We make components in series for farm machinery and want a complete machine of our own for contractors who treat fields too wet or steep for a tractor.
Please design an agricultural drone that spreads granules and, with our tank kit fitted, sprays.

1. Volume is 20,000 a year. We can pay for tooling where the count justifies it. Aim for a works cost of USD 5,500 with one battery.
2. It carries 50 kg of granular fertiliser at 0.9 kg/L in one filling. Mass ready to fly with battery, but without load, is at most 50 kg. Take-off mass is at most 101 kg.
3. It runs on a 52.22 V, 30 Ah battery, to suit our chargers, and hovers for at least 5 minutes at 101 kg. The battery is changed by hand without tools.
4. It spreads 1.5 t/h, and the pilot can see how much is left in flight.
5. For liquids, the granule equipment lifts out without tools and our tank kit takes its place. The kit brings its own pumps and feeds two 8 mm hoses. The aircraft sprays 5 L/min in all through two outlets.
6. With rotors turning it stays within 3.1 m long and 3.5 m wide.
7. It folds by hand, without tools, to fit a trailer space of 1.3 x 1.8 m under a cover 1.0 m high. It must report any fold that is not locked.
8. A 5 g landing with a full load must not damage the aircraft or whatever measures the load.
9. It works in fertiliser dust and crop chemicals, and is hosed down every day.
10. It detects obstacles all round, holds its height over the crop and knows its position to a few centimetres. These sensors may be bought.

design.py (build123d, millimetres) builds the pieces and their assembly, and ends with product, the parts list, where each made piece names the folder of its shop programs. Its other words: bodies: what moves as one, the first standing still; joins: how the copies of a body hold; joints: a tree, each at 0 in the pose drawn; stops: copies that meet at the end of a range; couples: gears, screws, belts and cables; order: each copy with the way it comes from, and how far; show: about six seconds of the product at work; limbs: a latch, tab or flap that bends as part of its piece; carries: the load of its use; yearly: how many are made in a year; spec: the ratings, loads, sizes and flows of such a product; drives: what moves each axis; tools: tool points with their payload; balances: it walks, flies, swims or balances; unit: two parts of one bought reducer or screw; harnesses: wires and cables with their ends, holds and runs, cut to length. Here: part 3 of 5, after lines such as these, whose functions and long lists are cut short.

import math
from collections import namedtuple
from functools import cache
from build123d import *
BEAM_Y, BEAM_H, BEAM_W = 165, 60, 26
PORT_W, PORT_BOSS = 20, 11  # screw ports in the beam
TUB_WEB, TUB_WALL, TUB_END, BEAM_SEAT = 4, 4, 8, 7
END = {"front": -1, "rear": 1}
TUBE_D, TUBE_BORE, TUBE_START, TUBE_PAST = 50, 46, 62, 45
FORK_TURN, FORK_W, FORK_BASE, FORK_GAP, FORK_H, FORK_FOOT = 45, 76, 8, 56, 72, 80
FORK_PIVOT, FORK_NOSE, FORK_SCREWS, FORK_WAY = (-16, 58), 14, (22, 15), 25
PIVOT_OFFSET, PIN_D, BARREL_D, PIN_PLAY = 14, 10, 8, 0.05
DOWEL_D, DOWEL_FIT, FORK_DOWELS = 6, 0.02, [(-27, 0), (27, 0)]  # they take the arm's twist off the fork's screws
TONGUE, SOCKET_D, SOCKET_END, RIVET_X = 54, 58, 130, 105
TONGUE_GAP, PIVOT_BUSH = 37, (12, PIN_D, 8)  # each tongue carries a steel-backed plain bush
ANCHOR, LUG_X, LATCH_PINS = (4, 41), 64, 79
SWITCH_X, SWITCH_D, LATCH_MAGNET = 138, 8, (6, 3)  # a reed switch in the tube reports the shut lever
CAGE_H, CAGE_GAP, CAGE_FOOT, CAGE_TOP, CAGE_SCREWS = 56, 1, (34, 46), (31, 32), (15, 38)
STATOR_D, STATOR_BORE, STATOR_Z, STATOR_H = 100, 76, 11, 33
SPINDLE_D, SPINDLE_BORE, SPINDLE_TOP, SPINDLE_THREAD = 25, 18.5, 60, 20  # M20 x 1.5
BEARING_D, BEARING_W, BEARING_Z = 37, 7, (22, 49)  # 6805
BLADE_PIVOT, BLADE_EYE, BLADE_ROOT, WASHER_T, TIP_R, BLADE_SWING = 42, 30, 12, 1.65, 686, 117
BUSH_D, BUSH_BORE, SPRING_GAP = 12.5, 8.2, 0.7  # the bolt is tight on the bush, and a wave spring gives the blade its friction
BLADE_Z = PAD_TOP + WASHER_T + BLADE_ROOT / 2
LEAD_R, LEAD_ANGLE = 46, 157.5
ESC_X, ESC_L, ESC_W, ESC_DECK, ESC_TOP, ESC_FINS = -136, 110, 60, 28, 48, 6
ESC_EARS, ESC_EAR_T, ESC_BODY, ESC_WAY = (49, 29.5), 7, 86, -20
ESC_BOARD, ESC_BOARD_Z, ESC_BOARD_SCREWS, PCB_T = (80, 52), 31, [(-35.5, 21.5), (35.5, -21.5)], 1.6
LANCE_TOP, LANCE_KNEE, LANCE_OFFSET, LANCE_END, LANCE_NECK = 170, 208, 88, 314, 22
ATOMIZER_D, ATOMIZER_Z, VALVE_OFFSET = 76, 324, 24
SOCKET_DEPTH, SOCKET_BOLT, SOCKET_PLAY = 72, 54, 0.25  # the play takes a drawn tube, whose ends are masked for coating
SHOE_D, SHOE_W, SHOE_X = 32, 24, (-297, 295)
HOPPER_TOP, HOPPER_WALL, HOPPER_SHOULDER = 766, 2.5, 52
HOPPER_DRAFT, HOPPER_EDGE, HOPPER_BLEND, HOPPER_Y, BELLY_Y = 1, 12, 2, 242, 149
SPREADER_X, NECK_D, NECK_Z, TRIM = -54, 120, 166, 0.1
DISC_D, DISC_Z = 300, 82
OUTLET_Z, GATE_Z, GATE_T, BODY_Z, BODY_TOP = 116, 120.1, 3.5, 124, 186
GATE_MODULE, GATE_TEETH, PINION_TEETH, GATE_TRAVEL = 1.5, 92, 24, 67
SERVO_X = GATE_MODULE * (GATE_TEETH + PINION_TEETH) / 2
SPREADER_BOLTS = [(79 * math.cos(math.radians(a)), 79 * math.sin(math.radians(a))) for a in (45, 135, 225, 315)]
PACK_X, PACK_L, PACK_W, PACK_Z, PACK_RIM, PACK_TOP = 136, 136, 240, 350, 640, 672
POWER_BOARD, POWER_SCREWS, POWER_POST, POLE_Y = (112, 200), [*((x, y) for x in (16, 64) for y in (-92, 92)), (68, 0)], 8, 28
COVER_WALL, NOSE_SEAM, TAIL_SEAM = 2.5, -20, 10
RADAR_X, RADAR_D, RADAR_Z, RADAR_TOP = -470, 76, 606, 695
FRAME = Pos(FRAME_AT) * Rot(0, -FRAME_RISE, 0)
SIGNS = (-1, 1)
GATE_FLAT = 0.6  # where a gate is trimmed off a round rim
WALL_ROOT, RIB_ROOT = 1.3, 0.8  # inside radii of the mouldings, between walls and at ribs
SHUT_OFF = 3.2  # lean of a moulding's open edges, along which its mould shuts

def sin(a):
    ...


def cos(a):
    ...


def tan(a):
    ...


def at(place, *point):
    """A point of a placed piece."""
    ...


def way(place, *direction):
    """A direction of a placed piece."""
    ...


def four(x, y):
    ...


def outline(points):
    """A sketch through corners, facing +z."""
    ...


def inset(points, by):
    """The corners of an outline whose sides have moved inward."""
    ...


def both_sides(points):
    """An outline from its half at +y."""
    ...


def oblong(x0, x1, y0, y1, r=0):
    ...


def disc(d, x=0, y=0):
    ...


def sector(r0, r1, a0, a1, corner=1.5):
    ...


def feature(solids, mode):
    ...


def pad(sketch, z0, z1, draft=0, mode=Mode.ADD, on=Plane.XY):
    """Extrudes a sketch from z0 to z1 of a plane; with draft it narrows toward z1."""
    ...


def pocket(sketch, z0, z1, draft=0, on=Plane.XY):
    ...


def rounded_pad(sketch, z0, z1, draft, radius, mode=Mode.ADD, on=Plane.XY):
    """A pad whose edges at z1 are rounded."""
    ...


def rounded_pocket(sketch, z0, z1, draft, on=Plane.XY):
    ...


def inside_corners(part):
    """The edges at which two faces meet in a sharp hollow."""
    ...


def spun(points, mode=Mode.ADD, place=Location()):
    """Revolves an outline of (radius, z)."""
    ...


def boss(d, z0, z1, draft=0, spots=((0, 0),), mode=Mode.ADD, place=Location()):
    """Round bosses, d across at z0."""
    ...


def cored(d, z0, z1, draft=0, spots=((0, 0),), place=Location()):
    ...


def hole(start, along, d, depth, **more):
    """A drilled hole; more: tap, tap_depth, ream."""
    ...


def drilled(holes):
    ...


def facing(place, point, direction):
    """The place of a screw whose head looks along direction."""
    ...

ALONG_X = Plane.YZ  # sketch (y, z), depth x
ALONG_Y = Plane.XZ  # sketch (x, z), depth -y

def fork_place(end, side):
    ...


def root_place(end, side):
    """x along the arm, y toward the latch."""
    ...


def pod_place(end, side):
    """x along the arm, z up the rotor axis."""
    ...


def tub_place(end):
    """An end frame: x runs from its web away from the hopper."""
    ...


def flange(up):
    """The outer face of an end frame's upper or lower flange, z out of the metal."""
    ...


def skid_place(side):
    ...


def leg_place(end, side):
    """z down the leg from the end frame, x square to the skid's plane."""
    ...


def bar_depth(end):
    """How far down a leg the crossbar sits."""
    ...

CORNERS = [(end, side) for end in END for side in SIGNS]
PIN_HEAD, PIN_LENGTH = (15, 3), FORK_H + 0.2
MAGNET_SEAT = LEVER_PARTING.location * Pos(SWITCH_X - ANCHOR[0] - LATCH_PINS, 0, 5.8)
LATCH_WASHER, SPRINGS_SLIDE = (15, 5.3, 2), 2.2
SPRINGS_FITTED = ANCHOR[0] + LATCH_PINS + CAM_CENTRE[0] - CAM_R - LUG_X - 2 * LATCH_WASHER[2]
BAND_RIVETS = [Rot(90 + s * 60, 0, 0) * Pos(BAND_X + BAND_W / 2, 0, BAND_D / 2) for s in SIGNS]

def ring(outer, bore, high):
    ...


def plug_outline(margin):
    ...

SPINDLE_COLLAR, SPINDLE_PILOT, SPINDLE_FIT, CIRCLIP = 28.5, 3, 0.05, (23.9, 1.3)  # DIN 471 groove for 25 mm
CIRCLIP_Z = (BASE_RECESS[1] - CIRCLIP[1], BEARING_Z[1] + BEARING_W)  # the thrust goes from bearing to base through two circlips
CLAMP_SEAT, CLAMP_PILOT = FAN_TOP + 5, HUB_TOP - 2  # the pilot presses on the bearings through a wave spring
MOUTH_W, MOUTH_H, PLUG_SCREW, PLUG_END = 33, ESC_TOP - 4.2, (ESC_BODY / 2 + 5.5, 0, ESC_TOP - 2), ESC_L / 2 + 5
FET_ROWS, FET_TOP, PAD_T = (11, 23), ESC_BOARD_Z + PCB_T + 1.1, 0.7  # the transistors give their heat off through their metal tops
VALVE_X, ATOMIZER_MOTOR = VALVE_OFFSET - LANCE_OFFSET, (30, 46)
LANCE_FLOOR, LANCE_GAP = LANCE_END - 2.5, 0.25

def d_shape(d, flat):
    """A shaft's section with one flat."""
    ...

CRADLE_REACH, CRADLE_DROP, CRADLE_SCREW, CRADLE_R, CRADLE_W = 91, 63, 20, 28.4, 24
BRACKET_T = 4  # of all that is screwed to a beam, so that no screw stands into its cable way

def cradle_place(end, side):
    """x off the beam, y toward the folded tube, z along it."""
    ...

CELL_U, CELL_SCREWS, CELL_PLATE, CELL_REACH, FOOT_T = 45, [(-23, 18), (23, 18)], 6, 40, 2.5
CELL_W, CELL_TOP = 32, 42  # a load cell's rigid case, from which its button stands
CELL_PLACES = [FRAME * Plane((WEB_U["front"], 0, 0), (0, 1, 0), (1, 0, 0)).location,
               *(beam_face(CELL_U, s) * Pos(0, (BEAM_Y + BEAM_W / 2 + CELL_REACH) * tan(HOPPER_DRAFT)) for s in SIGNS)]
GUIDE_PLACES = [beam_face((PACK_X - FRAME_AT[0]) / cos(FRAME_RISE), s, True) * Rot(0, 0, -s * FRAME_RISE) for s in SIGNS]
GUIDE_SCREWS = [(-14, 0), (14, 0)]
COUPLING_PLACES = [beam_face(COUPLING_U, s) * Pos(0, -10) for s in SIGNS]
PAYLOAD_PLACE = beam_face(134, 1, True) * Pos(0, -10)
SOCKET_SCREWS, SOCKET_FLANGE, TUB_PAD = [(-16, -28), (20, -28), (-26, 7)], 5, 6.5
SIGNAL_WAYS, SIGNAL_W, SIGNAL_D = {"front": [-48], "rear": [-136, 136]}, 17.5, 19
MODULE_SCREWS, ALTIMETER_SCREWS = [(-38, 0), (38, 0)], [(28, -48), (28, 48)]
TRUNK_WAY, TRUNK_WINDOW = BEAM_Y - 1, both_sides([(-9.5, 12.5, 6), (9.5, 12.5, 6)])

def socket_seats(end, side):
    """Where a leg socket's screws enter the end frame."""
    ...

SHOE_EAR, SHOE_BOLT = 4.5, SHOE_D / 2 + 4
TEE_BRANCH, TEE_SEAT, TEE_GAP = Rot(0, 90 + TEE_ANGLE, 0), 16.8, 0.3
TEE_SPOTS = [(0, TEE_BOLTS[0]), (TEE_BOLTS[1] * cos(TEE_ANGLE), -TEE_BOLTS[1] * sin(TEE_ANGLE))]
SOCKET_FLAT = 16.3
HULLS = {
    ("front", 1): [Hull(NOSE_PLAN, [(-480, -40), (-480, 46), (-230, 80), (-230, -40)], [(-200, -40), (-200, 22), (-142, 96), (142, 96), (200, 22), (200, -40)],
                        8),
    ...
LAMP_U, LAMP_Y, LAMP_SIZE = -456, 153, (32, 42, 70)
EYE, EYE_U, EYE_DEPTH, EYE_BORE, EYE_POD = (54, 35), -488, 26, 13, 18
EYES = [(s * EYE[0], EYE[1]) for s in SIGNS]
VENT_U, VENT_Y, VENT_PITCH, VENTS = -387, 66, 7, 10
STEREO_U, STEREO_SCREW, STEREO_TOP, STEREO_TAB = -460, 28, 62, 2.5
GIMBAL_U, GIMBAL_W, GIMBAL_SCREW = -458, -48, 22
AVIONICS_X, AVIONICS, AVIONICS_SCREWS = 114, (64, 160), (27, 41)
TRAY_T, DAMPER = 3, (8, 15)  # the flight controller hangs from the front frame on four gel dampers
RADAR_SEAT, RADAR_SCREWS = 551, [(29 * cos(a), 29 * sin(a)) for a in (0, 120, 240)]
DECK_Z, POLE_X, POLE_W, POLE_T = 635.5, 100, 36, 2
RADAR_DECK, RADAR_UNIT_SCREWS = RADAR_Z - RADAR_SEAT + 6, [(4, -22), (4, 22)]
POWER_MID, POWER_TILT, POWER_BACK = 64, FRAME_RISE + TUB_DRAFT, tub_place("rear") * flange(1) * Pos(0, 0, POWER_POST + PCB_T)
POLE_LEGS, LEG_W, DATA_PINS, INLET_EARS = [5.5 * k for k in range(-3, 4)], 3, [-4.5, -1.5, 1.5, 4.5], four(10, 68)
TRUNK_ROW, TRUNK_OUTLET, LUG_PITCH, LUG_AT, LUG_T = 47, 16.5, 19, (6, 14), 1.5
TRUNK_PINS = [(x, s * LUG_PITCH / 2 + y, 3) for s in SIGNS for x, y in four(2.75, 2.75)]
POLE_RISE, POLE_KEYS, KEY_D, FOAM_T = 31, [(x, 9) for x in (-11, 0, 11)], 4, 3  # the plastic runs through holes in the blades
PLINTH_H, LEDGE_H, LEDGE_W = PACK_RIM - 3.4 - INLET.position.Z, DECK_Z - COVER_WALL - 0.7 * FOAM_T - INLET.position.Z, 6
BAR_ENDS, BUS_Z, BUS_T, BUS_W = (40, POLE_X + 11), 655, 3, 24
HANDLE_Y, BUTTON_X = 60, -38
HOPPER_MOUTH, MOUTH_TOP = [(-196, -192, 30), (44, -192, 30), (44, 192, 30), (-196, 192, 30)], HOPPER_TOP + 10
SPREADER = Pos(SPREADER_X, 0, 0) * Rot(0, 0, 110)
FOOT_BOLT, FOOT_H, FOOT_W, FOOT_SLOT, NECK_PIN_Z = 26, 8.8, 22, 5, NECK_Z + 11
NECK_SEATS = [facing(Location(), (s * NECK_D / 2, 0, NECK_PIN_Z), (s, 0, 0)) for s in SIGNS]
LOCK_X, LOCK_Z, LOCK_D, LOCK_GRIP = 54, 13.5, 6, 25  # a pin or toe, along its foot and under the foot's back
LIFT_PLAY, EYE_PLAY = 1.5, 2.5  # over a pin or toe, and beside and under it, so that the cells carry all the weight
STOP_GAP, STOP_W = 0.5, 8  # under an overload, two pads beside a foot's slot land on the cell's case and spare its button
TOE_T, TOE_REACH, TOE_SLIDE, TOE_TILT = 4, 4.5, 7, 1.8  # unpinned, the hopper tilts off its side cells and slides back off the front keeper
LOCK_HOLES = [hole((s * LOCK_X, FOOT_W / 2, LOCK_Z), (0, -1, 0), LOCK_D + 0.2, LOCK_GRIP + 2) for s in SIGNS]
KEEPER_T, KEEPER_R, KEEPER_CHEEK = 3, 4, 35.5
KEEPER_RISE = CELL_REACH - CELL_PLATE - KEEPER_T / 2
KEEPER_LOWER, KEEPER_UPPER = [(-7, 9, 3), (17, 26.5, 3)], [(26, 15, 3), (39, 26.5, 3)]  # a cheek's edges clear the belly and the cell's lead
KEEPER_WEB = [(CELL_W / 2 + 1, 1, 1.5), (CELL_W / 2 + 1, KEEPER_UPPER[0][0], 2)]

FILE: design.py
KEEPER_EAR = [(LOCK_X + x, y, r) for x, y, r in ((-9.5, KEEPER_UPPER[1][0], 1.5), (-9.5, 47, 3), (10.5, 47, 4), (10.5, 29, 4), (-4, KEEPER_LOWER[1][0], 4))]


def keeper_eye(x):
    half, level = LOCK_D / 2 + EYE_PLAY, HOPPER_SHOULDER - LOCK_Z
    low, high = level - half, level + LOCK_D / 2 + LIFT_PLAY
    return [(x - half, low, 1.5), (x + half, low, 1.5), (x + half, high, 1.5), (x - half, high, 1.5)]


def mirrored(points):
    """An outline from its half at +x."""
    return [*points, *((-p[0], *p[1:]) for p in points[::-1])]


def make_hopper_keeper():
    """A hat that straddles a load cell under its two screws, with an ear in each end of the foot's channel; y up, z off the cell's plate."""
    with BuildPart() as part:
        t, r, x, z, end = KEEPER_T, KEEPER_R, KEEPER_CHEEK, KEEPER_RISE, LOCK_X + 20
        (low, root), (rim, top) = ([p[0] for p in edge] for edge in (KEEPER_LOWER, KEEPER_UPPER))
        pad(outline(mirrored([(x + t, 0, r + t), (x + t, z, r), (end, z), (end, z + t), (x, z + t, r + t), (x, t, r)])), 10, -50, on=ALONG_Y)
        flank = [(low, -1), *KEEPER_LOWER, (root, z + t + 1), (50, z + t + 1), (50, z - r), (top, z - r), *KEEPER_UPPER[::-1], (rim, -1)]
        pad(outline(flank), -end, end, mode=Mode.INTERSECT, on=ALONG_X)
        face = [*KEEPER_WEB, (x - 1, rim), (x - 1, top), *KEEPER_EAR, (x + t + 1, root), (x + t + 1, low)]
        pad(outline(mirrored(face)), -1, z + t + 1, mode=Mode.INTERSECT)
        for s in SIGNS:
            pocket(outline(keeper_eye(s * LOCK_X)), z - 1, z + t + 1)
        cored(4.5, -1, t + 1, spots=CELL_SCREWS)
    return part.part


def make_hopper_foot(lug, ridge=0, slide=FOOT_SLOT / 2):
    """A ribbed shoe whose slot fits over a load cell's button and lets the hopper grow; ridge is the slope of the shoulder to each side."""
    with BuildPart() as part:
        x, front = LOCK_X + 8, (FOOT_SLOT - FOOT_W) / 2 - slide
        pad(oblong(-x, x, front, FOOT_W / 2, 1.5), -2, lug, 0.7)
        flank = [(x + 1, -(x + 1) * tan(ridge)), (x + 1, lug), (LOCK_X - 6, lug, 3), (LOCK_X - 12, FOOT_H, 3)]
        pad(outline([*[(0, 0)] * bool(ridge), *mirrored(flank)]), -FOOT_W, FOOT_W, mode=Mode.INTERSECT, on=ALONG_Y)
        pad(oblong(-10, 10, -STOP_W / 2, STOP_W / 2), FOOT_H - 1, HOPPER_SHOULDER - CELL_TOP - STOP_GAP, 3)
        for s in SIGNS:
            rounded_pocket(oblong(s * 7.8, s * (x + 5), front + 2.4, FOOT_W / 2 - 2.4, 1.8), lug + 2, FOOT_T, 0.7 + ridge, Plane(Rot(0, s * ridge, 0)))
        pocket(oblong(-5.8, 5.8, -5.8 - slide, 5.8 + FOOT_SLOT / 2, 5), FOOT_H + 1, FOOT_T, 4)
        cored(4.6, FOOT_T + 0.5, -1, 1, [(s * FOOT_BOLT, 0) for s in SIGNS])
    return part.part


def toe_windows(mode=Mode.SUBTRACT):
    """The mould forms the top of each toe, with its lead-in, through the foot's back."""
    top, half = LOCK_Z - LOCK_D / 2, TOE_T / 2 + 1.8
    ramp = outline([(-10, -3), (10, -3), (10, top), (1.5 - TOE_REACH, top), (-1.5 - TOE_REACH, top + 2), (-10, top + 2)])
    pins = [pad(oblong(s * LOCK_X - half, s * LOCK_X + half, -TOE_REACH - 2.5, TOE_REACH + 0.7, 1.7), -2, top + 3, SHUT_OFF, Mode.PRIVATE) for s in SIGNS]
    return [feature([(pin & pad(ramp, -99, 99, mode=Mode.PRIVATE, on=ALONG_X)).solid()], mode) for pin in pins]


def make_front_foot():
    """Its two toes point at the nose."""
    with BuildPart() as part:
        top, lug = LOCK_Z - LOCK_D / 2, LOCK_Z + LOCK_D / 2
        add(make_hopper_foot(lug, HOPPER_DRAFT, TOE_SLIDE))
        pocket(oblong(-99, 99, -30, -STOP_W), lug + 1, FOOT_H)
        for s in SIGNS:
            pad(oblong(s * LOCK_X - TOE_T / 2, s * LOCK_X + TOE_T / 2, -TOE_REACH - 0.2, FOOT_W / 2 - 1), 0.5, lug, 0.7)
        fillet(inside_corners(part).filter_by(lambda e: abs(e.center().X) > LOCK_X - TOE_T), WALL_ROOT)
        toe_windows()
        fillet(inside_corners(part).filter_by_position(Axis.Z, top - 0.1, top + 0.1), WALL_ROOT)
    return part.part


def make_side_foot(raw=False):
    """As wide as the lock pin's grip; either end takes the pin, so that one piece serves both sides."""
    with BuildPart() as part:
        add(make_hopper_foot(LOCK_Z + 8, slide=FOOT_SLOT / 2 + LOCK_GRIP - FOOT_W))
        if not raw:
            drilled(LOCK_HOLES)
    return part.part


LID_RIM, LID_PLAY, WALL_SCATTER = 14, 0.8, 1.5  # the lid locates on the mouth's moulded outside; the wall may come out so much thicker
FINGER_X, FINGER_Y, FINGER_W = (HOPPER_MOUTH[0][0] + HOPPER_MOUTH[1][0]) / 2, HOPPER_MOUTH[2][1] - HOPPER_WALL - WALL_SCATTER - 0.5, 100
FINGER = [(0, 1), (0, -12.4), (3.9, -16.3), (-0.2, -26), (-1.35, -26), (-1.65, 1)]  # its barb lies under the hopper's mouth and lets go at 45 degrees


def finger_notches(mode=Mode.SUBTRACT):
    notch = oblong(FINGER_X - FINGER_W / 2 - 3, FINGER_X + FINGER_W / 2 + 3, MOUTH_TOP - 30, MOUTH_TOP + 2 * TRIM)
    return [pad(notch, -s * (FINGER_Y - 3.5), -s * (FINGER_Y + 50), -0.6, mode, ALONG_Y) for s in SIGNS]


def make_hopper_lid():
    with BuildPart() as part:
        pad(outline(inset(HOPPER_MOUTH, -LID_RIM)), HOPPER_TOP + 0.5, MOUTH_TOP + 2, 12)
        fillet(part.edges().group_by(Axis.Z)[-1], 3)
        pocket(outline(inset(HOPPER_MOUTH, 2 - LID_RIM)), HOPPER_TOP, MOUTH_TOP + TRIM, 12)
        pad(outline(inset(HOPPER_MOUTH, -LID_PLAY - 1.6)), MOUTH_TOP + 0.5, MOUTH_TOP - 7, 1)
        pocket(outline(inset(HOPPER_MOUTH, -LID_PLAY - 0.15)), MOUTH_TOP - 8, MOUTH_TOP + TRIM, 1)
        for y in (-96, 0, 96):
            pad(oblong(HOPPER_MOUTH[0][0] + 8, HOPPER_MOUTH[1][0] - 8, y - 0.7, y + 0.7), MOUTH_TOP + 0.5, MOUTH_TOP - 6, 1)
        split(bisect_by=ALONG_X.offset(HOPPER_MOUTH[1][0] + LID_RIM - GATE_FLAT / 2), keep=Keep.BOTTOM)
        finger_notches()
        for s in SIGNS:
            finger = pad(outline([(s * (FINGER_Y + y), MOUTH_TOP + z) for y, z in FINGER]), -300, 100, mode=Mode.PRIVATE, on=ALONG_X)
            add(finger & pad(oblong(FINGER_X - FINGER_W / 2, FINGER_X + FINGER_W / 2, 700, 800), -s * (FINGER_Y - 2), -s * (FINGER_Y + 4), 1, Mode.PRIVATE,
                             ALONG_Y))
    return part.part


def gear_outline(teeth, backlash=0.5):
    """An involute spur gear of 20 degrees with a tooth on +x."""
    pitch = GATE_MODULE * teeth / 2
    base, root, tip = pitch * cos(20), pitch - 1.25 * GATE_MODULE, pitch + GATE_MODULE

    def flank(r, k, side):
        roll = math.acos(min(base / r, 1))
        half = (math.pi * GATE_MODULE - backlash) / (4 * pitch) + tan(20) - math.radians(20) - math.tan(roll) + roll + 0.3 * max(base / r - 1, 0)
        a = 2 * math.pi * k / teeth + side * half
        return Vector(r * math.cos(a), r * math.sin(a))
    edges = []
    for k in range(teeth):
        edges += [Edge.make_three_point_arc(*(flank(r, k, -1) for r in (root, pitch, tip))), Edge.make_line(flank(tip, k, -1), flank(tip, k, 1)),
                  Edge.make_three_point_arc(*(flank(r, k, 1) for r in (tip, pitch, root))), Edge.make_line(flank(root, k, 1), flank(root, k + 1, -1))]
    return Face(Wire(edges))


OUTLET, GEARMOTOR_SCREWS, SERVO_SCREWS, SERVO_TAB = (26, 56, 31), four(10, 10), [(SERVO_X, -14), (SERVO_X, 34)], BODY_Z + 13
SPREADER_PLAN = [(-66, -66, 12), (0, -82, 60), (60, -66, 12), (SERVO_X + 26, -20, 14), (SERVO_X + 26, 38, 14), (60, 66, 12), (0, 82, 60), (-66, 66, 12),
                 (-82, 0, 60)]


def make_spreader_base():
    with BuildPart() as part:
        floor = GATE_Z - 0.1
        pad(outline(SPREADER_PLAN), BODY_Z, OUTLET_Z + 1, 2)
        pocket(outline(inset(SPREADER_PLAN, 2.5)), BODY_Z + 0.5, floor, 2)
        boss(44, floor - 0.5, BODY_Z, 1)
        boss(9, floor - 0.5, BODY_Z, 1, SPREADER_BOLTS)
        cored(GATE_MODULE * (PINION_TEETH + 2) + 2, floor + 0.5, floor - 0.5, 1, [(SERVO_X, 0)])  # room under the pinion
        cored(38, OUTLET_Z, BODY_Z - 3, 1)
        cored(16.2, BODY_Z + 0.5, OUTLET_Z, 0.5)
        cored(3.5, BODY_Z + 0.5, OUTLET_Z, 0.5, GEARMOTOR_SCREWS)
        cored(4, BODY_Z + 0.5, OUTLET_Z, 0.5, SPREADER_BOLTS)
        for a in (0, 180):
            pocket(sector(*OUTLET[:2], a - OUTLET[2], a + OUTLET[2], 3), floor + 0.5, OUTLET_Z, 1)
    return part.part


def make_gate():
    with BuildPart() as part:
        pad(gear_outline(GATE_TEETH), 0, GATE_T)
        cored(44.5, GATE_T + 0.5, -0.5, 1)
        for a in (-GATE_TRAVEL, 180 - GATE_TRAVEL):
            pocket(sector(*OUTLET[:2], a - OUTLET[2], a + OUTLET[2], 3), GATE_T + 0.5, -0.5, 1)
    return part.part


PINION_BORE = (6.1, 2.25)


def make_gate_pinion():
    with BuildPart() as part:
        pad(gear_outline(PINION_TEETH), 0, GATE_T)
        pocket(d_shape(*PINION_BORE), -1, GATE_T + 1)
    return part.part


TOWER_D, GEARMOTOR = 51, (42, 85)
COLLAR_EAR, COLLAR_NUT, NECK_PLAY = (12.5, 7), (3, 9.5), 0.4  # an ear and its nut's slot, measured from the neck
COLLAR_HOLES = [hole(at(seat, 0, 0, COLLAR_EAR[0]), way(seat, 0, 0, -1), 5.2, COLLAR_EAR[0] + 2) for seat in NECK_SEATS]
SPOKE = [(-9, BODY_Z), (9, BODY_Z), (8.5, BODY_Z + 18), (0, BODY_Z + 27, 4), (-8.5, BODY_Z + 18)]


def spreader_rooms(mode=Mode.SUBTRACT):
    """The cable way in the spoke, the motor's tower and the hollows under the collar's ears."""
    r, foot = NECK_D / 2, BODY_Z - 1
    cable_way = pad(outline([(-7.1, foot), (7.1, foot), *inset(SPOKE, 2.5)[2:]]), -r, r + 6, mode=Mode.PRIVATE, on=ALONG_Y)
    ends = outline([(-r - 5, foot), (r - 2, foot), (r - 2.3, foot + 30), (30 * tan(SHUT_OFF) - r - 5, foot + 30)])
    cable_way = (cable_way & pad(ends, -9, 9, mode=Mode.PRIVATE, on=ALONG_X)).solid()
    return [feature([cable_way.fillet(WALL_ROOT, cable_way.faces().sort_by(Axis.Y)[-1].edges().sort_by(Axis.Z)[1:])], mode),
            rounded_pad(disc(TOWER_D - 5), foot, BODY_Z + GEARMOTOR[1] + 0.5, 1, WALL_ROOT, mode),
            *(rounded_pad(oblong(s * (r + 2), s * (r + 10.4), -4.9, 4.9, 1.5), foot, NECK_PIN_Z - 7.5, 0.5, RIB_ROOT, mode) for s in SIGNS)]


def make_spreader_body(raw=False):
    with BuildPart() as part:
        r, top = NECK_D / 2, BODY_Z + GEARMOTOR[1] + 0.5
        pad(outline(SPREADER_PLAN), BODY_Z, BODY_Z + 3, 2)
        boss(NECK_D + 6.4, BODY_Z + 1, BODY_TOP, 0.5)
        spun([(0, BODY_Z - 1), (r - 1.7, BODY_Z - 1), (r - 1.3, NECK_Z - TRIM), (r + NECK_PLAY, NECK_Z - TRIM, NECK_PLAY), (r + NECK_PLAY + 0.2, BODY_TOP + 1),
              (0, BODY_TOP + 1)], Mode.SUBTRACT)
        spun([(0, BODY_Z), (TOWER_D / 2, BODY_Z), (TOWER_D / 2 - 1.6, top + 2.5, 4), (0, top + 2.5)])
        pad(outline(SPOKE), -r - 0.5, r + 0.5, on=ALONG_Y)
        ear, half = (size + (NECK_PIN_Z - BODY_Z - 2) * tan(0.5) for size in COLLAR_EAR)
        for s in SIGNS:
            pad(oblong(s * (r + 1), s * (r + ear), -half, half), BODY_Z + 2, BODY_TOP, 0.5)
        boss(7.5, BODY_Z + 2, SERVO_TAB, 1, SPREADER_BOLTS)
        fillet(inside_corners(part), WALL_ROOT)
        cored(6.6, top - 1, top + 3, 1)
        boss(7.5, BODY_Z + 2, SERVO_TAB, 1, SERVO_SCREWS)
        cored(2.9, SERVO_TAB + 0.5, BODY_Z - 1, 0.5, SPREADER_BOLTS + SERVO_SCREWS)
        cored(12.3, BODY_Z + 3.5, BODY_Z - 1, 1, [(SERVO_X, 0)])
        for s in SIGNS:
            pocket(oblong(s * (r + COLLAR_NUT[0]), s * (r + COLLAR_NUT[1] + 0.1), -4.25, 4.25), BODY_TOP + 1, NECK_PIN_Z - 4.8, 0.5)
        spreader_rooms()
        if not raw:
            drilled(COLLAR_HOLES)
    return part.part


DISC_HUB = 26


def make_spreader_disc():
    with BuildPart() as part:
        r = DISC_D / 2
        spun([(0, 0), (r, 0), (r - 0.2, 3), (9, 3, 1.5), (8.5, DISC_HUB), (0, DISC_HUB)])
        extrude([Rot(0, 0, a) * Pos(0, 0, 2.5) * oblong(24, r - 2, -1.6, 1.6) for a in range(0, 360, 60)], 22, taper=1)
        fillet(inside_corners(part), WALL_ROOT)
        spun([(60, 25), (r + 1, 9), (r + 1, 25)], Mode.SUBTRACT)
        pocket(d_shape(10.5, 4.25), -1, DISC_HUB + 1, 0.5)
    return part.part


FEELER_R, FEELER_H, FEELER_SEAT, FEELER_DROP = 45, 12, 8.5, 31  # its two fingers break bridges in the throat, beside the tower
FEELER_RATIO = 20  # it turns at 50 rpm at most; the load cells tell when the hopper is empty


def make_feeler():
    with BuildPart() as part:
        boss(13, 0, FEELER_H, 1)
        for a in (0, 180):
            pad(Rot(0, 0, a) * oblong(5, FEELER_R, -2.2, 2.2), 0, 10, 1)
            pad(Rot(0, 0, a) * oblong(FEELER_R - 14, FEELER_R - 4, -2.2, 2.2), 0, -FEELER_DROP, 1)
        pocket(d_shape(6.3, 2.35), -1, FEELER_SEAT, 0.55)
        cored(3.4, FEELER_SEAT - 1, FEELER_H + 1, 0.5)
    return part.part


# ---------------------------------------------------------------- bought parts
HEADS = {"ISO4762": {3: (5.5, 3, 2.5), 4: (7, 4, 3), 5: (8.5, 5, 4), 6: (10, 6, 5)},
         "ISO7380": {3: (5.7, 1.65, 2), 4: (7.6, 2.2, 2.5), 5: (9.5, 2.75, 3), 6: (10.5, 3.3, 4), 8: (14, 4.4, 5)}, "ISO7380-2": {5: (9.5, 2.75, 3)},
         "TAPPING": {2.9: (5.5, 2.4, 0), 3.5: (6.6, 2.9, 0)}}
FLANGES = {"ISO7380-2 M5x10": (11.8, 0, 1), "DIN6926 M4": (10, 0, 1)}
NUTS = {"DIN6926 M4": (4, 7, 4, 5.7), "ISO4032 M4": (4, 7, 3.2, 3.2), "ISO10511 M4": (4, 7, 3.2, 5), "ISO7040 M5": (5, 8, 4.7, 6.2),
        "ISO4035 M10": (10, 16, 5, 5)}


def make_screw(name):
    kind, size = name.split()
    d, long = map(float, size.lstrip("M").split("x"))
    head, high, key = HEADS[kind][d]
    with BuildPart() as part:
        tip = [(0.38 * d, -long), (d / 2, 0.12 * d - long)] if key else [(0.1 * d, -long), (d / 2, 0.8 * d - long)]
        crown = [(head / 2, 0.9 * high), (0.45 * head, high)] if kind == "ISO4762" else [(head / 2, 0.35 * high), (0.38 * head, 0.75 * high),
            (0.24 * head, high)]
        spun([(0, -long), *tip, (d / 2, 0), (head / 2, 0), *crown, (0, high)])
        if name in FLANGES:
            boss(*FLANGES[name])
        with BuildSketch(Plane.XY.offset(high)):
            if key:
                RegularPolygon(key / 2, 6, major_radius=False)
            else:
                Rectangle(0.8 * d, 0.7)
                Rectangle(0.7, 0.8 * d)
        extrude(amount=-0.55 * high, mode=Mode.SUBTRACT)
    return part.part


def make_nut(name):
    d, flats, hexagon, high = NUTS[name]
    with BuildPart() as part:
        with BuildSketch():
            RegularPolygon(flats / 2, 6, major_radius=False)
        extrude(amount=hexagon)
        boss(0.92 * flats, 0, high)
        if name in FLANGES:
            boss(*FLANGES[name])
        cored(d, 0, high)
    return part.part


def turned(points):
    with BuildPart() as part:
        spun(points)
    return part.part


def make_rivet(grip):
    """A blind rivet as set."""
    return turned([(0, -grip - 3), (1.9, -grip - 3), (2.9, -grip - 1.2), (2.7, -grip - 0.2), (2, -grip - 0.1), (2, 0), (4, 0), (2.4, 1.1), (0, 1.3)])


def make_latch_springs():
    """Two nested pairs, rim to rim, as fitted."""
    r, bore, pair, high = LATCH_WASHER[0] / 2, 2.6, 1.4, SPRINGS_FITTED
    cone = high / 2 - pair
    return turned([(bore, 0), (r, cone), (r, high - cone), (bore, high), (bore, high - pair), (r - 0.5, high / 2), (bore, pair)])


def make_latch_switch():
    """z stands off the tube's axis."""
    r = TUBE_D / 2
    return turned([(0, r - 10), (SWITCH_D / 2, r - 10), (SWITCH_D / 2, r), (SWITCH_D / 2 + 1.5, r), (SWITCH_D / 2 + 1.5, r + 1.5, 0.8), (0, r + 1.5)])


def make_latch_magnet():
    with BuildPart() as part:
        boss(LATCH_MAGNET[0], 0, LATCH_MAGNET[1])
    return part.part


PLUG_FOOT, HEADER_H, PLUG_LIP = 8, 1.5, 0.5  # the plugs' sealing lips give by so much


def make_arm_plug():
    """Its soft body seals in the saddle; its fin stands against that of the other controller's plug, so neither can back out."""
    with BuildPart() as part:
        pad(plug_outline(PLUG_LIP), PLUG_FOOT, ESC_BOARD_Z - HEADER_H - 0.1)
        chamfer(part.edges().group_by(Axis.Z)[-1], 0.8)
        pad(oblong(ESC_WAY - 8, ESC_WAY + 8, -1.5, 1.5, 1), 0.3, PLUG_FOOT)
    return part.part


def make_phase_plug():
    """Its soft body seals the case's mouth."""
    with BuildPart() as part:
        y = MOUTH_W / 2 + PLUG_LIP
        pad(oblong(ESC_BOARD[0] / 2, PLUG_END - 1, -y, y), ESC_DECK, MOUTH_H + PLUG_LIP, 2.5)
        pad(oblong(-y - 2, y + 2, ESC_DECK - 1, MOUTH_H + 2, 3), ESC_L / 2 + 0.3, PLUG_END, on=ALONG_X)
        chamfer(part.edges().group_by(Axis.X)[-1], 1.5)
        cored(3, MOUTH_H + 1, MOUTH_H - 7, spots=[PLUG_SCREW[:2]])
    return part.part


def make_bearing_spring():
    return ring(BEARING_D - 0.5, 32.5, CLAMP_PILOT - CIRCLIP_Z[1] + 0.1)  # drawn flat and into the clamp's pilot


def make_trunk_terminal():
    """Two brass blocks with four solder pins each, in a housing with a barrier between the lugs."""
    with BuildPart() as part:
        x, z = LUG_AT
        pad(oblong(-x, x, -LUG_PITCH / 2 - x, LUG_PITCH / 2 + x, 1), 0, z + 7)
        pad(oblong(x - 1, x + 6, -0.8, 0.8), 2, z + 7)
        boss(TRUNK_PINS[0][2] - 0.2, 0, -PCB_T, spots=[p[:2] for p in TRUNK_PINS])
        cored(6, x, x - 11, spots=[(s * LUG_PITCH / 2, z) for s in SIGNS], place=ALONG_X.location)
    return part.part


def make_data_header():
    with BuildPart() as part:
        pins = [(0, y) for y in DATA_PINS]
        pad(oblong(-3.5, 3.5, -7, 7, 1), 4, PLINTH_H + 2.5)
        boss(1, 4, -2.5, spots=pins)
        boss(1.5, 4, POLE_RISE - 3, spots=pins)  # they meet after the blades, and only then does the pack switch on
    return part.part


GROMMET_HOLES = {"trunk": (14.4, -3.6), "link": (5.4, 7.8)}  # across and height


def make_trunk_grommet():
    with BuildPart() as part:
        pad(outline(inset(TRUNK_WINDOW, -0.2)), BEAM_SEAT, 0, 3)
        pad(outline(inset(TRUNK_WINDOW, -1.5)), BEAM_SEAT, BEAM_SEAT + 1.5)
        for d, z in GROMMET_HOLES.values():
            cored(d, -1, BEAM_SEAT + 2, spots=[(0, z)])
    return part.part


def make_damper():
    d, high = DAMPER
    return turned([(0, -TRAY_T), (1.5, -TRAY_T), (1.5, 0), (d / 2, 0), (d / 2, 2), (d / 2 - 1.2, 5.5, 4), (d / 2, 9), (d / 2, high), (1.5, high),
                   (1.5, high - 5.5), (0, high - 5.5)])


COMPASS_X, COMPASS_H = -22, 9  # under the radar's deck, far from the heavy leads


def make_compass():
    with BuildPart() as part:
        pad(oblong(COMPASS_X - 8, COMPASS_X + 8, -12, 12, 4), 0, -COMPASS_H)
    return part.part


def vent_place(side):
    """Inside the nose hood under a row of vents, z into the cover."""
    low, high = (Vector(0, side * y, z) for y, z in HULLS["front", 1][1].front[4:2:-1])
    inward = (high - low).cross(Vector(-side, 0, 0)).normalized()
    middle = low + (high - low) * ((side * VENT_Y - low.Y) / (high.Y - low.Y)) + (VENT_U + VENT_PITCH * (VENTS - 1) / 2, 0, COVER_WALL / inward.Z)
    return FRAME * Plane(middle, (1, 0, 0), inward).location


def make_vent_membrane():
    with BuildPart() as part:
        pad(oblong(-37, 37, -13, 13, 5), 0.05, 0.45)
    return part.part


def make_stator():
    """36 wound teeth; the three leads leave through a block on the rim."""
    with BuildPart() as part:
        spun([(STATOR_BORE / 2, STATOR_Z), (STATOR_D / 2, STATOR_Z), (STATOR_D / 2, STATOR_Z + STATOR_H), (STATOR_BORE / 2, STATOR_Z + STATOR_H)])
        with BuildSketch(Plane.XY.offset(STATOR_Z - 4)):
            with PolarLocations(45, 36, 7.5):
                Rectangle(8, 6)
        extrude(amount=STATOR_H + 8)
        pad(Rot(0, 0, LEAD_ANGLE) * oblong(LEAD_R - 3, LEAD_R + 2.4, -8.5, 8.5, 2), -1, STATOR_Z)
    return part.part


def make_circlip():
    """It has no lugs, so the wave spring and the clamp's pilot turn clear of it."""
    with BuildPart() as part:
        pad(disc(28.7) - disc(CIRCLIP[0]) - oblong(5, 20, -1.5, 1.5), 0, 1.2)
    return part.part


def make_blade_spring():
    return ring(24, 17, SPRING_GAP + 0.1)  # drawn flat and into its washer; its 1.8 of travel outlasts the stack's scatter


def make_gap_pad():
    with BuildPart() as part:
        pad(oblong(FET_ROWS[0] - 3, FET_ROWS[1] + 3, -21, 21), FET_TOP, FET_TOP + PAD_T + 0.3)  # squeezed by 0.3
    return part.part


ANTENNA_SOCKET = -12  # its stem runs through the spindle, and the coax is plugged in the open cage once it is screwed home


def make_link_antenna():
    top = SPINDLE_TOP
    return turned([(0, ANTENNA_SOCKET), (3.2, ANTENNA_SOCKET), (3.2, ANTENNA_SOCKET + 8), (6, ANTENNA_SOCKET + 8), (6, top - 12), (10, top - 12), (10, top),
                   (13, top), (13, 92), (7.5, 100), (6, 198, 4), (0, 198)])


ATOMIZER_SOCKET = facing(Location(), (17, 4, LANCE_FLOOR - ATOMIZER_MOTOR[1] - 1.5), (cos(42), 0, -sin(42)))  # sealed M8, it looks up the lance


def make_atomizer_motor():
    with BuildPart() as part:
        d, long = ATOMIZER_MOTOR
        spun([(0, LANCE_FLOOR - long), (d / 2, LANCE_FLOOR - long), (d / 2, LANCE_FLOOR), (6, LANCE_FLOOR), (6, LANCE_END), (3.05, LANCE_END),
              (3.05, LANCE_END - 20), (0, LANCE_END - 20)])
        boss(8, -10, 0, place=ATOMIZER_SOCKET)
    return part.part


def make_atomizer_shaft():
    with BuildPart() as part:
        boss(6, LANCE_END - 19.9, ATOMIZER_Z - 6)
        pad(d_shape(5, 2), ATOMIZER_Z - 6, ATOMIZER_Z + 3.5)
        boss(4, ATOMIZER_Z + 3.5, ATOMIZER_Z + 11)
    return part.part


VALVE_INLET = facing(Location(), (VALVE_X + 1, 0, 284), (1, 0, -1.6))


def make_valve():
    with BuildPart() as part:
        boss(14, 282, LANCE_FLOOR - 0.4, spots=[(VALVE_X, 0)])
        boss(6, LANCE_FLOOR - 1, ATOMIZER_Z - 3, spots=[(VALVE_X, 0)])
        boss(8, 0, 9, place=VALVE_INLET)
        cored(3, 284, ATOMIZER_Z, spots=[(VALVE_X, 0)])
        cored(4, -2, 10, place=VALVE_INLET)
    return part.part


def make_load_cell():
    """x along its seat, y up, z off the seat."""
    with BuildPart() as part:
        pad(oblong(-30, 30, 2, 24, 3), 0, CELL_PLATE)
        pad(outline([(2, 0), (CELL_TOP, 0), (CELL_TOP, 46), (32, 46), (2, 16)]), -CELL_W / 2, CELL_W / 2, on=ALONG_X)
        spun([(0, 41), (5, 41), (5, HOPPER_SHOULDER - FOOT_T, 1), (0, HOPPER_SHOULDER - FOOT_T)], place=Pos(0, 0, CELL_REACH) * Rot(-90, 0, 0))
        cored(4.5, -1, CELL_PLATE + 1, spots=CELL_SCREWS)
    return part.part


LOCK_PIN_TIP, LOCK_BALL = 7, (2.4, 7)  # past the grip; each ball, and across both


def make_lock_pin():
    """The shank points to -z from under the head, whose button lets the two balls sink."""
    with BuildPart() as part:
        r, tip, (ball, across) = (LOCK_D - 0.06) / 2, -LOCK_GRIP - LOCK_PIN_TIP, LOCK_BALL
        spun([(0, tip), (r - 0.6, tip), (r, tip + 1), (r, 0), (5, 0), (5, 3), (3.8, 5), (3.8, 13), (6, 16), (6, 18), (2.5, 18), (2.5, 22, 1), (0, 22)])
        with Locations(*((s * (across - ball) / 2, 0, -LOCK_GRIP - ball / 2) for s in SIGNS)):
            Sphere(ball / 2)
    return part.part


def make_hose_coupling():
    with BuildPart() as part:
        pad(oblong(-8, 8, -36, 7, 3), 0, BRACKET_T)
        boss(16, -16, 16, spots=[(-32, 10)], place=ALONG_X.location)
        cored(5, -17, 17, spots=[(-32, 10)], place=ALONG_X.location)
        cored(4.5, -1, BRACKET_T + 1)
    return part.part


def make_payload_socket():
    with BuildPart() as part:
        pad(oblong(-8, 8, -36, 7, 3), 0, BRACKET_T)
        pad(oblong(-11, 16, -48, -24, 4), -19, 3)
        cored(4.5, -1, BRACKET_T + 1)
    return part.part


def make_cable_seal():
    """A split grommet through the fork's foot and the end frame, with a lip behind each."""
    with BuildPart() as part:
        r, lip = FORK_WAY / 2 + SEAL_SQUEEZE, FORK_WAY / 2 + 2.5
        spun(both_sides([(SEAL_BORE / 2, 3, 1), (10.5, FORK_BASE + 2), (lip, FORK_BASE + 2), (lip, FORK_BASE), (r, FORK_BASE)]))
    return part.part


def make_grommet():
    r, bore = SIGNAL_D / 2, 7
    return turned([(bore, -1.5, 1), (r + 0.2, -1.5), (r + 0.8, 0), (r + 0.2, 0), (r + 0.2, TUB_WEB), (r + 1.5, TUB_WEB), (r + 1.5, TUB_WEB + 1.5),
                   (bore, TUB_WEB + 1.5, 1)])


def make_fork_dowel():
    r, long = DOWEL_D / 2, TUB_END + FORK_BASE
    return turned([(0, 0), (r - 0.6, 0), (r, 0.6), (r, long - 0.6), (r - 0.6, long), (0, long)])


SEAL_BORE, SEAL_SQUEEZE, MODULE_H, SMA_AT = 15, 0.9, 18, (22, -5, 25)

def make_module():
    with BuildPart() as part:
        pad(oblong(-44, 44, -8, 8, 4), 0, 3)
        pad(oblong(-31, 31, -24, 14, 4), 0, MODULE_H)
        boss(6.35, MODULE_H, SMA_AT[2], spots=[(s * SMA_AT[0], SMA_AT[1]) for s in SIGNS])  # SMA sockets
        cored(4.5, -1, 4, spots=MODULE_SCREWS)
    return part.part


def make_altimeter():
    with BuildPart() as part:
        pad(oblong(20, 36, -54, 54, 4), 0, 3)
        pad(oblong(6, 50, -42, 42, 6), 0, 72, 2)
        chamfer(part.edges().group_by(Axis.Z)[-1], 3)
        pad(oblong(6.5, 49.5, -41.5, 41.5, 6), 56, 59)  # rim of its cover
        cored(4.5, -1, 4, spots=ALTIMETER_SCREWS)
    return part.part


def make_radar():
    with BuildPart() as part:
        boss(64, 0, 18)
        pad(oblong(-9, 9, -29, 29, 3), 18, 70)
        cored(3, 0, 8, spots=RADAR_UNIT_SCREWS)
    return part.part


def make_lamp():
    with BuildPart() as part:
        deep, wide, high = LAMP_SIZE
        pad(oblong(-wide / 2, wide / 2, 0, high, 6), 0, deep, on=ALONG_X)
        chamfer(part.edges().group_by(Axis.X)[0], 3)
        pocket(oblong(6 - wide / 2, wide / 2 - 6, 4, high - 7, 5), 0, 1.5, on=ALONG_X)
        pad(oblong(6, 11, -wide / 2 - 0.6, wide / 2 + 0.6), high / 2 - 5, high / 2 + 5)  # the bezel's clips
        cored(24, 0, 3, 20, [(0, z) for z in LAMP_LENSES], ALONG_X.location)
        cored(4, 0, 10, spots=[(22, 0)])
    return part.part


LAMP_LENSES = (17, 49)


def make_lamp_lens():
    return turned([(0, 0), (10, 0), (10, 1.5), (6, 3.6, 8), (0, 3.6)])


def make_stereo_camera():
    with BuildPart() as part:
        pad(oblong(-EYE[0] - 7, EYE[0] + 7, EYE[1] - 10, EYE[1] + 10, 6), STEREO_U - 10, STEREO_U - 5, on=ALONG_X)
        pad(oblong(STEREO_U - 8, STEREO_U + 8, -16, 16), EYE[1] - 8, STEREO_TOP - STEREO_TAB)
        pad(oblong(STEREO_U - 5, STEREO_U + 5, -STEREO_SCREW - 6, STEREO_SCREW + 6, 2), STEREO_TOP - STEREO_TAB, STEREO_TOP)
        boss(11.8, STEREO_U - 10, EYE_U + 1, spots=EYES, place=ALONG_X.location)
        cored(4, STEREO_TOP - 4, STEREO_TOP + 1, spots=[(STEREO_U, s * STEREO_SCREW) for s in SIGNS])
    return part.part


CAMERA_AXIS = (-14, 0, -38)


def make_gimbal():
    with BuildPart() as part:
        x, _, z = CAMERA_AXIS
        pad(oblong(-12, 14, -36, 36, 4), 0, -7)
        pad(outline([(-8, -0.5), (-18.5, -0.5), (-40.6, 23.5), (-40.6, 56), (-44, 56, 1.5), (-44, 20, 4), (-24, -7), (-8, -7)]), -18, 18, on=ALONG_Y)
        for a, b in ((-36, -19.2), (19.2, 27)):
            pad(outline([(-12, -4), (14, -4), (x + 19, z - 19, 17), (x - 25, z - 19, 17)]), a, b, on=ALONG_Y)
        for face, out in ((-36, -1), (27, 1)):
            boss(30, face, face + 2 * out, 30, [(x, z)], place=ALONG_Y.location)  # caps over motor and bearing
        cored(8.1, -24, 24, spots=[(x, z)], place=ALONG_Y.location)
        cored(3, 0, -7, spots=[(0, s * GIMBAL_SCREW) for s in SIGNS])
    return part.part


def make_camera():
    with BuildPart() as part:
        pad(oblong(-17, 17, -17, 17, 9), -19, 19, on=ALONG_Y)
        pad(oblong(-13, 13, -11, 11, 4), -15, -25, on=ALONG_X)
        pocket(oblong(-11.5, 11.5, -9.5, 9.5, 2.5), -25, -24, on=ALONG_X)
        cored(16, -24, -22, 30, place=ALONG_X.location)
        boss(8, -23.9, 23.9, place=ALONG_Y.location)
    return part.part


def make_rtk_antenna():
    return turned([(0, -10), (5, -10), (5, 0), (20, 0), (18, 30, 3), (0, 30)])


def make_cell_block():
    """14 pouch cells under their protection unit, with its button and two terminals."""
    with BuildPart() as part:
        with BuildSketch(Plane.XY.offset(PACK_Z + 3)):
            with GridLocations(0, 15.8, 1, 14):
                Rectangle(124, 14.6)
            Rectangle(116, 227)
        extrude(amount=258)
        rounded_pad(oblong(-62.1, 62.1, -113.6, 113.6, 2.5), PACK_RIM, PACK_Z + 3, 0, 2, Mode.INTERSECT)  # the pouches' folded lower edges
        pad(oblong(-56, 56, -100, 100, 6), PACK_Z + 260, BUS_Z - 4)
        boss(18, BUS_Z - 4, BUS_Z, spots=[(BAR_ENDS[0], s * POLE_Y) for s in SIGNS])
        boss(16, BUS_Z - 4, PACK_TOP + 1, spots=[(BUTTON_X, 0)])
        cored(6, BUS_Z, BUS_Z - 11, spots=[(BAR_ENDS[0], s * POLE_Y) for s in SIGNS])
    return part.part


def make_receptacle():
    with BuildPart() as part:
        pad(oblong(POLE_X - 12, POLE_X + 19, -52, 52, 3), PACK_RIM, BUS_Z)
        for s in SIGNS:
            pocket(Pos(POLE_X, s * POLE_Y) * oblong(-POLE_T / 2, POLE_T / 2, -POLE_W / 2 - 1, POLE_W / 2 + 1), PACK_RIM, BUS_Z - 1.5)
            pocket(Pos(POLE_X, s * POLE_Y) * oblong(-3, 3, -POLE_W / 2 - 3, POLE_W / 2 + 3), PACK_RIM, PACK_RIM + 4, 30)
        cored(1.5, PACK_RIM, PACK_RIM + 11, spots=[(POLE_X, y) for y in DATA_PINS])
        cored(6, BUS_Z, BUS_Z - 11, spots=[(BAR_ENDS[1], s * POLE_Y) for s in SIGNS])
    return part.part


def make_handle():
    with BuildPart() as part:
        y = HANDLE_Y
        pad(outline([(-y - 8, 0), (-y - 6, 42, 12), (y + 6, 42, 12), (y + 8, 0), (y - 8, 0), (y - 9, 32, 6), (9 - y, 32, 6), (8 - y, 0)]), -9, 9, on=ALONG_X)
        cored(5, 0, 10, spots=[(0, s * y) for s in SIGNS])
    return part.part


def make_gearmotor():
    with BuildPart() as part:
        d, long = GEARMOTOR
        spun([(6.05, BODY_Z - 3), (8, BODY_Z - 3), (8, BODY_Z), (d / 2, BODY_Z), (d / 2, BODY_Z + long), (3.05, BODY_Z + long), (3.05, BODY_Z + 20),
              (6.05, BODY_Z + 20)])
        cored(3, BODY_Z, BODY_Z + 8, spots=GEARMOTOR_SCREWS)
    return part.part


FEELER_Z, V_RING = BODY_Z + GEARMOTOR[1] + 6, (10, 5.7, 3.3)


def make_gearmotor_shaft():
    with BuildPart() as part:
        pad(d_shape(10, 4), DISC_Z + 0.3, DISC_Z + DISC_HUB)
        boss(12, DISC_Z + DISC_HUB, BODY_Z + 19.9)
        cored(5, DISC_Z, DISC_Z + 14)
    return part.part


def make_feeler_shaft():
    with BuildPart() as part:
        boss(6, BODY_Z + 20.2, FEELER_Z)
        pad(d_shape(6, 2.2), FEELER_Z, FEELER_Z + FEELER_SEAT)
        cored(3, FEELER_Z + FEELER_SEAT, FEELER_Z + 1)
    return part.part


def make_servo():
    with BuildPart() as part:
        pad(oblong(-10, 10, -10, 30, 2), BODY_Z + 3, BODY_Z + 42)
        pad(oblong(-9, 9, -18, 38, 2), SERVO_TAB, SERVO_TAB + 2.5)
        boss(12, BODY_Z + 0.5, BODY_Z + 3)
        cored(6.1, BODY_Z, BODY_Z + 12)
        cored(4.2, SERVO_TAB - 1, SERVO_TAB + 3, spots=[(0, y) for _, y in SERVO_SCREWS])
    return part.part


def make_servo_shaft():
    with BuildPart() as part:
        pad(d_shape(6, 2.2), GATE_Z + 0.2, GATE_Z + GATE_T)
        boss(6, GATE_Z + GATE_T, BODY_Z + 11.9)
    return part.part


# ---------------------------------------------------------------- where each copy stands
FLIP = Rot(180, 0, 0)
ROTOR_ANGLES = [94, 166, 114, 143, 41, 0, 128, 62]  # upper, then lower rotor of each corner
ROTOR_HANDS = [-1, 1, 1, -1, 1, -1, -1, 1]  # 1: anticlockwise from above
FORKS, ROOTS, PODS, LEGS = ([place(*c) for c in CORNERS] for place in (fork_place, root_place, pod_place, leg_place))
HALVES = [pod * turn for pod in PODS for turn in (Location(), FLIP)]
MOTORS = [half * Pos(0, 0, CAGE_H) for half in HALVES]
ROTORS = [motor * Rot(0, 0, a) for motor, a in zip(MOTORS, ROTOR_ANGLES)]
ESCS = [half * Pos(ESC_X, 0, 0) * Rot(-90, 0, 0) for half in HALVES]
PIVOTS = [rotor * Rot(0, 0, a) * Pos(BLADE_PIVOT, 0, 0) for rotor in ROTORS for a in (0, 180)]
BLADES = [pivot * Pos(0, 0, BLADE_Z) * Rot(180 * (k // 2 % 2), 0, 0) for k, pivot in enumerate(PIVOTS)]
LANCES, ANTENNAS = MOTORS[5::2], MOTORS[1:4:2]
ATOMIZERS = [lance * Pos(-LANCE_OFFSET, 0, 0) for lance in LANCES]
UPRIGHT = [Location() if way(root, 0, 0, 1).Z > 0 else FLIP for root in ROOTS]
HINGES, ANCHORS = ([root * Pos(spot) * turn for root, turn in zip(ROOTS, UPRIGHT)] for spot in ((0, -PIVOT_OFFSET), ANCHOR))
LEVERS = [root * Pos(ANCHOR[0] + LATCH_PINS, ANCHOR[1]) for root in ROOTS]
DRAW_RODS = [root * Pos(ANCHOR[0] - PIN_D / 2, ANCHOR[1]) * ALONG_X.location for root in ROOTS]
TEES = [Plane(at(leg, 0, 0, bar_depth(end)), way(leg, 0, 0, 1).cross(Vector(0, -side, 0)).cross(way(leg, 0, 0, 1)), way(leg, 0, 0, 1)).location
        for leg, (end, side) in zip(LEGS, CORNERS)]
TUBS = [tub_place(end) for end in END]
TOPS, BOTTOMS = ([tub * flange(up) for tub in TUBS] for up in (1, -1))
BOARDS = [top * Pos(POWER_MID, 0, POWER_POST + PCB_T) * FLIP for top in TOPS]
RADAR, PACK = Pos(RADAR_X, 0, RADAR_SEAT), Pos(PACK_X, 0, 0)
SERVO, GIMBAL = SPREADER * Pos(SERVO_X, 0, 0), FRAME * Pos(GIMBAL_U, 0, GIMBAL_W)
AVIONICS_AT = BOTTOMS[0] * Pos(AVIONICS_X, 0, TRAY_T + DAMPER[1] + 2 + PCB_T) * Rot(0, 180, 0)
TERMINALS = [board * Pos(TRUNK_ROW, -END[end] * s * TRUNK_OUTLET, PCB_T) for board, end in zip(BOARDS, END) for s in SIGNS]
SPRING_PACKS = [root * Pos(LUG_X, ANCHOR[1]) * ALONG_X.location for root in ROOTS]
SHOES = [skid_place(s) * Pos(x - SHOE_W / 2, 0) * Rot(0, 90, 0) for s in SIGNS for x in SHOE_X]
LAMPS = [FRAME * Pos(LAMP_U, s * LAMP_Y, NOSE_SEAM) for s in SIGNS]
POLES = [(0, s * POLE_Y) for s in SIGNS]


def on(places, z=0.0, spots=((0, 0),), turn=Location()):
    """The same spots on each of some places."""
    return [place * Pos(x, y, z) * turn for place in (places if isinstance(places, list) else [places]) for x, y in spots]


ACROSS = Rot(-90, 0, 0)
PLACES = {
    "Front frame": TUBS[:1], "Rear frame": TUBS[1:], "Left beam": on(FRAME, 0, [(0, -BEAM_Y)]), "Right beam": on(FRAME, 0, [(0, BEAM_Y)]),
    "Beam screw": on([tub * ALONG_X.location for tub in TUBS], BEAM_SEAT, four(BEAM_Y, PORT_W)),
    "Grommet": [tub * ALONG_X.location * Pos(y, SIGNAL_W) for tub, end in zip(TUBS, END) for y in SIGNAL_WAYS[end]],
    "Trunk grommet": [tub * ALONG_X.location * Pos(END[end] * s * TRUNK_WAY, 0) for tub, end in zip(TUBS, END) for s in SIGNS],
    "Fork dowel": on([fork * ACROSS for fork in FORKS], -TUB_END, FORK_DOWELS),
    "Hinge fork": FORKS, "Fork screw": on([fork * ACROSS for fork in FORKS], FORK_BASE, four(*FORK_SCREWS)),
    "Arm cradle": [cradle_place(*c) for c in CORNERS],
    "Cradle screw": on([cradle_place(*c) * ALONG_X.location for c in CORNERS], BRACKET_T, [(0, s * CRADLE_SCREW) for s in SIGNS]),
    "Cradle liner": on([cradle_place(*c) for c in CORNERS], 0, [(CRADLE_REACH, CRADLE_DROP)]),
    "Load cell": CELL_PLACES, "Hopper keeper": on(CELL_PLACES, CELL_PLATE), "Load cell screw": on(CELL_PLACES, CELL_PLATE + KEEPER_T, CELL_SCREWS),
    "Battery guide": GUIDE_PLACES, "Guide screw": on(GUIDE_PLACES, BRACKET_T, GUIDE_SCREWS), "Hose coupling": COUPLING_PLACES,
    "Payload socket": [PAYLOAD_PLACE], "Coupling screw": on([*COUPLING_PLACES, PAYLOAD_PLACE], BRACKET_T), "Cable seal": [fork * ACROSS for fork in FORKS],
    "Skid": [skid_place(s) for s in SIGNS], "Tee shell": TEES, "Tee lid": TEES, "Skid shoe": SHOES,
    **{name: [facing(shoe, (s * (SHOE_EAR + 0.04), SHOE_BOLT, SHOE_W / 2), (s, 0, 0)) for shoe in SHOES] for name, s in (("Shoe bolt", 1), ("Shoe nut", -1))},
    "Crossbar": [Plane((t.position.X, 0, t.position.Z), way(t, 0, 0, 1) + way(u, 0, 0, 1), (0, 1, 0)).location for t, u in (TEES[:2], TEES[2:])],
    "Tee bolt": on([t * ALONG_Y.location for t in TEES], TEE_SEAT, TEE_SPOTS), "Tee nut": on([t * ALONG_Y.location for t in TEES], -TEE_SEAT, TEE_SPOTS, FLIP),
    "Front left socket": LEGS[:1], "Front right socket": LEGS[1:2], "Rear left socket": LEGS[2:3], "Rear right socket": LEGS[3:],
    "Socket screw": on([seat for c in CORNERS for seat in socket_seats(*c)], SOCKET_FLANGE),
    "Leg bolt": [facing(leg, (SOCKET_FLAT + 0.06, 0, SOCKET_BOLT), (1, 0, 0)) for leg in LEGS],
    "Leg nut": [facing(leg, (-SOCKET_FLAT - 0.06, 0, SOCKET_BOLT), (-1, 0, 0)) for leg in LEGS],
    "Arm root": ROOTS, "Front left tube": ROOTS[:1], "Front right tube": ROOTS[1:2], "Rear left tube": ROOTS[2:3], "Rear right tube": ROOTS[3:],
    "Tube insert": [pod * ALONG_X.offset(TUBE_PAST).location for pod in PODS],
    "Pivot bush": [hinge * turn * Pos(0, 0, TONGUE / 2 - PIVOT_BUSH[2] - 0.1) for hinge in HINGES for turn in (Location(), FLIP)],
    "Latch keeper": ROOTS, "Keeper rivet": [root * rivet for root in ROOTS for rivet in BAND_RIVETS], "Latch switch": on(ROOTS, 0, [(SWITCH_X, 0)], ACROSS),
    "Latch magnet": [lever * MAGNET_SEAT for lever in LEVERS], "Latch springs": on(SPRING_PACKS, LATCH_WASHER[2]),
    "Latch washer": [pack * Pos(0, 0, z) for pack in SPRING_PACKS for z in (0, LATCH_WASHER[2] + SPRINGS_FITTED)],
    "Tube rivet": [root * turn * Pos(RIVET_X, 0, SOCKET_D / 2) for root in ROOTS for turn in (Location(), FLIP)],
    "Hinge spacer": [hinge * turn * Pos(0, 0, TONGUE / 2) for hinge in HINGES for turn in (Location(), FLIP)],
    "Pivot pin": on(HINGES, FORK_H / 2), "Pivot screw": on(HINGES, FORK_H / 2 - PIN_LENGTH, turn=FLIP),
    "Anchor pin": on(ANCHORS, FORK_H / 2), "Anchor screw": on(ANCHORS, FORK_H / 2 - PIN_LENGTH, turn=FLIP),
    "Draw rod": DRAW_RODS, "Rod nut": on(DRAW_RODS, PIN_D + NUTS["ISO4032 M4"][3], turn=FLIP), "Barrel pin": LEVERS, "Latch lever": LEVERS,
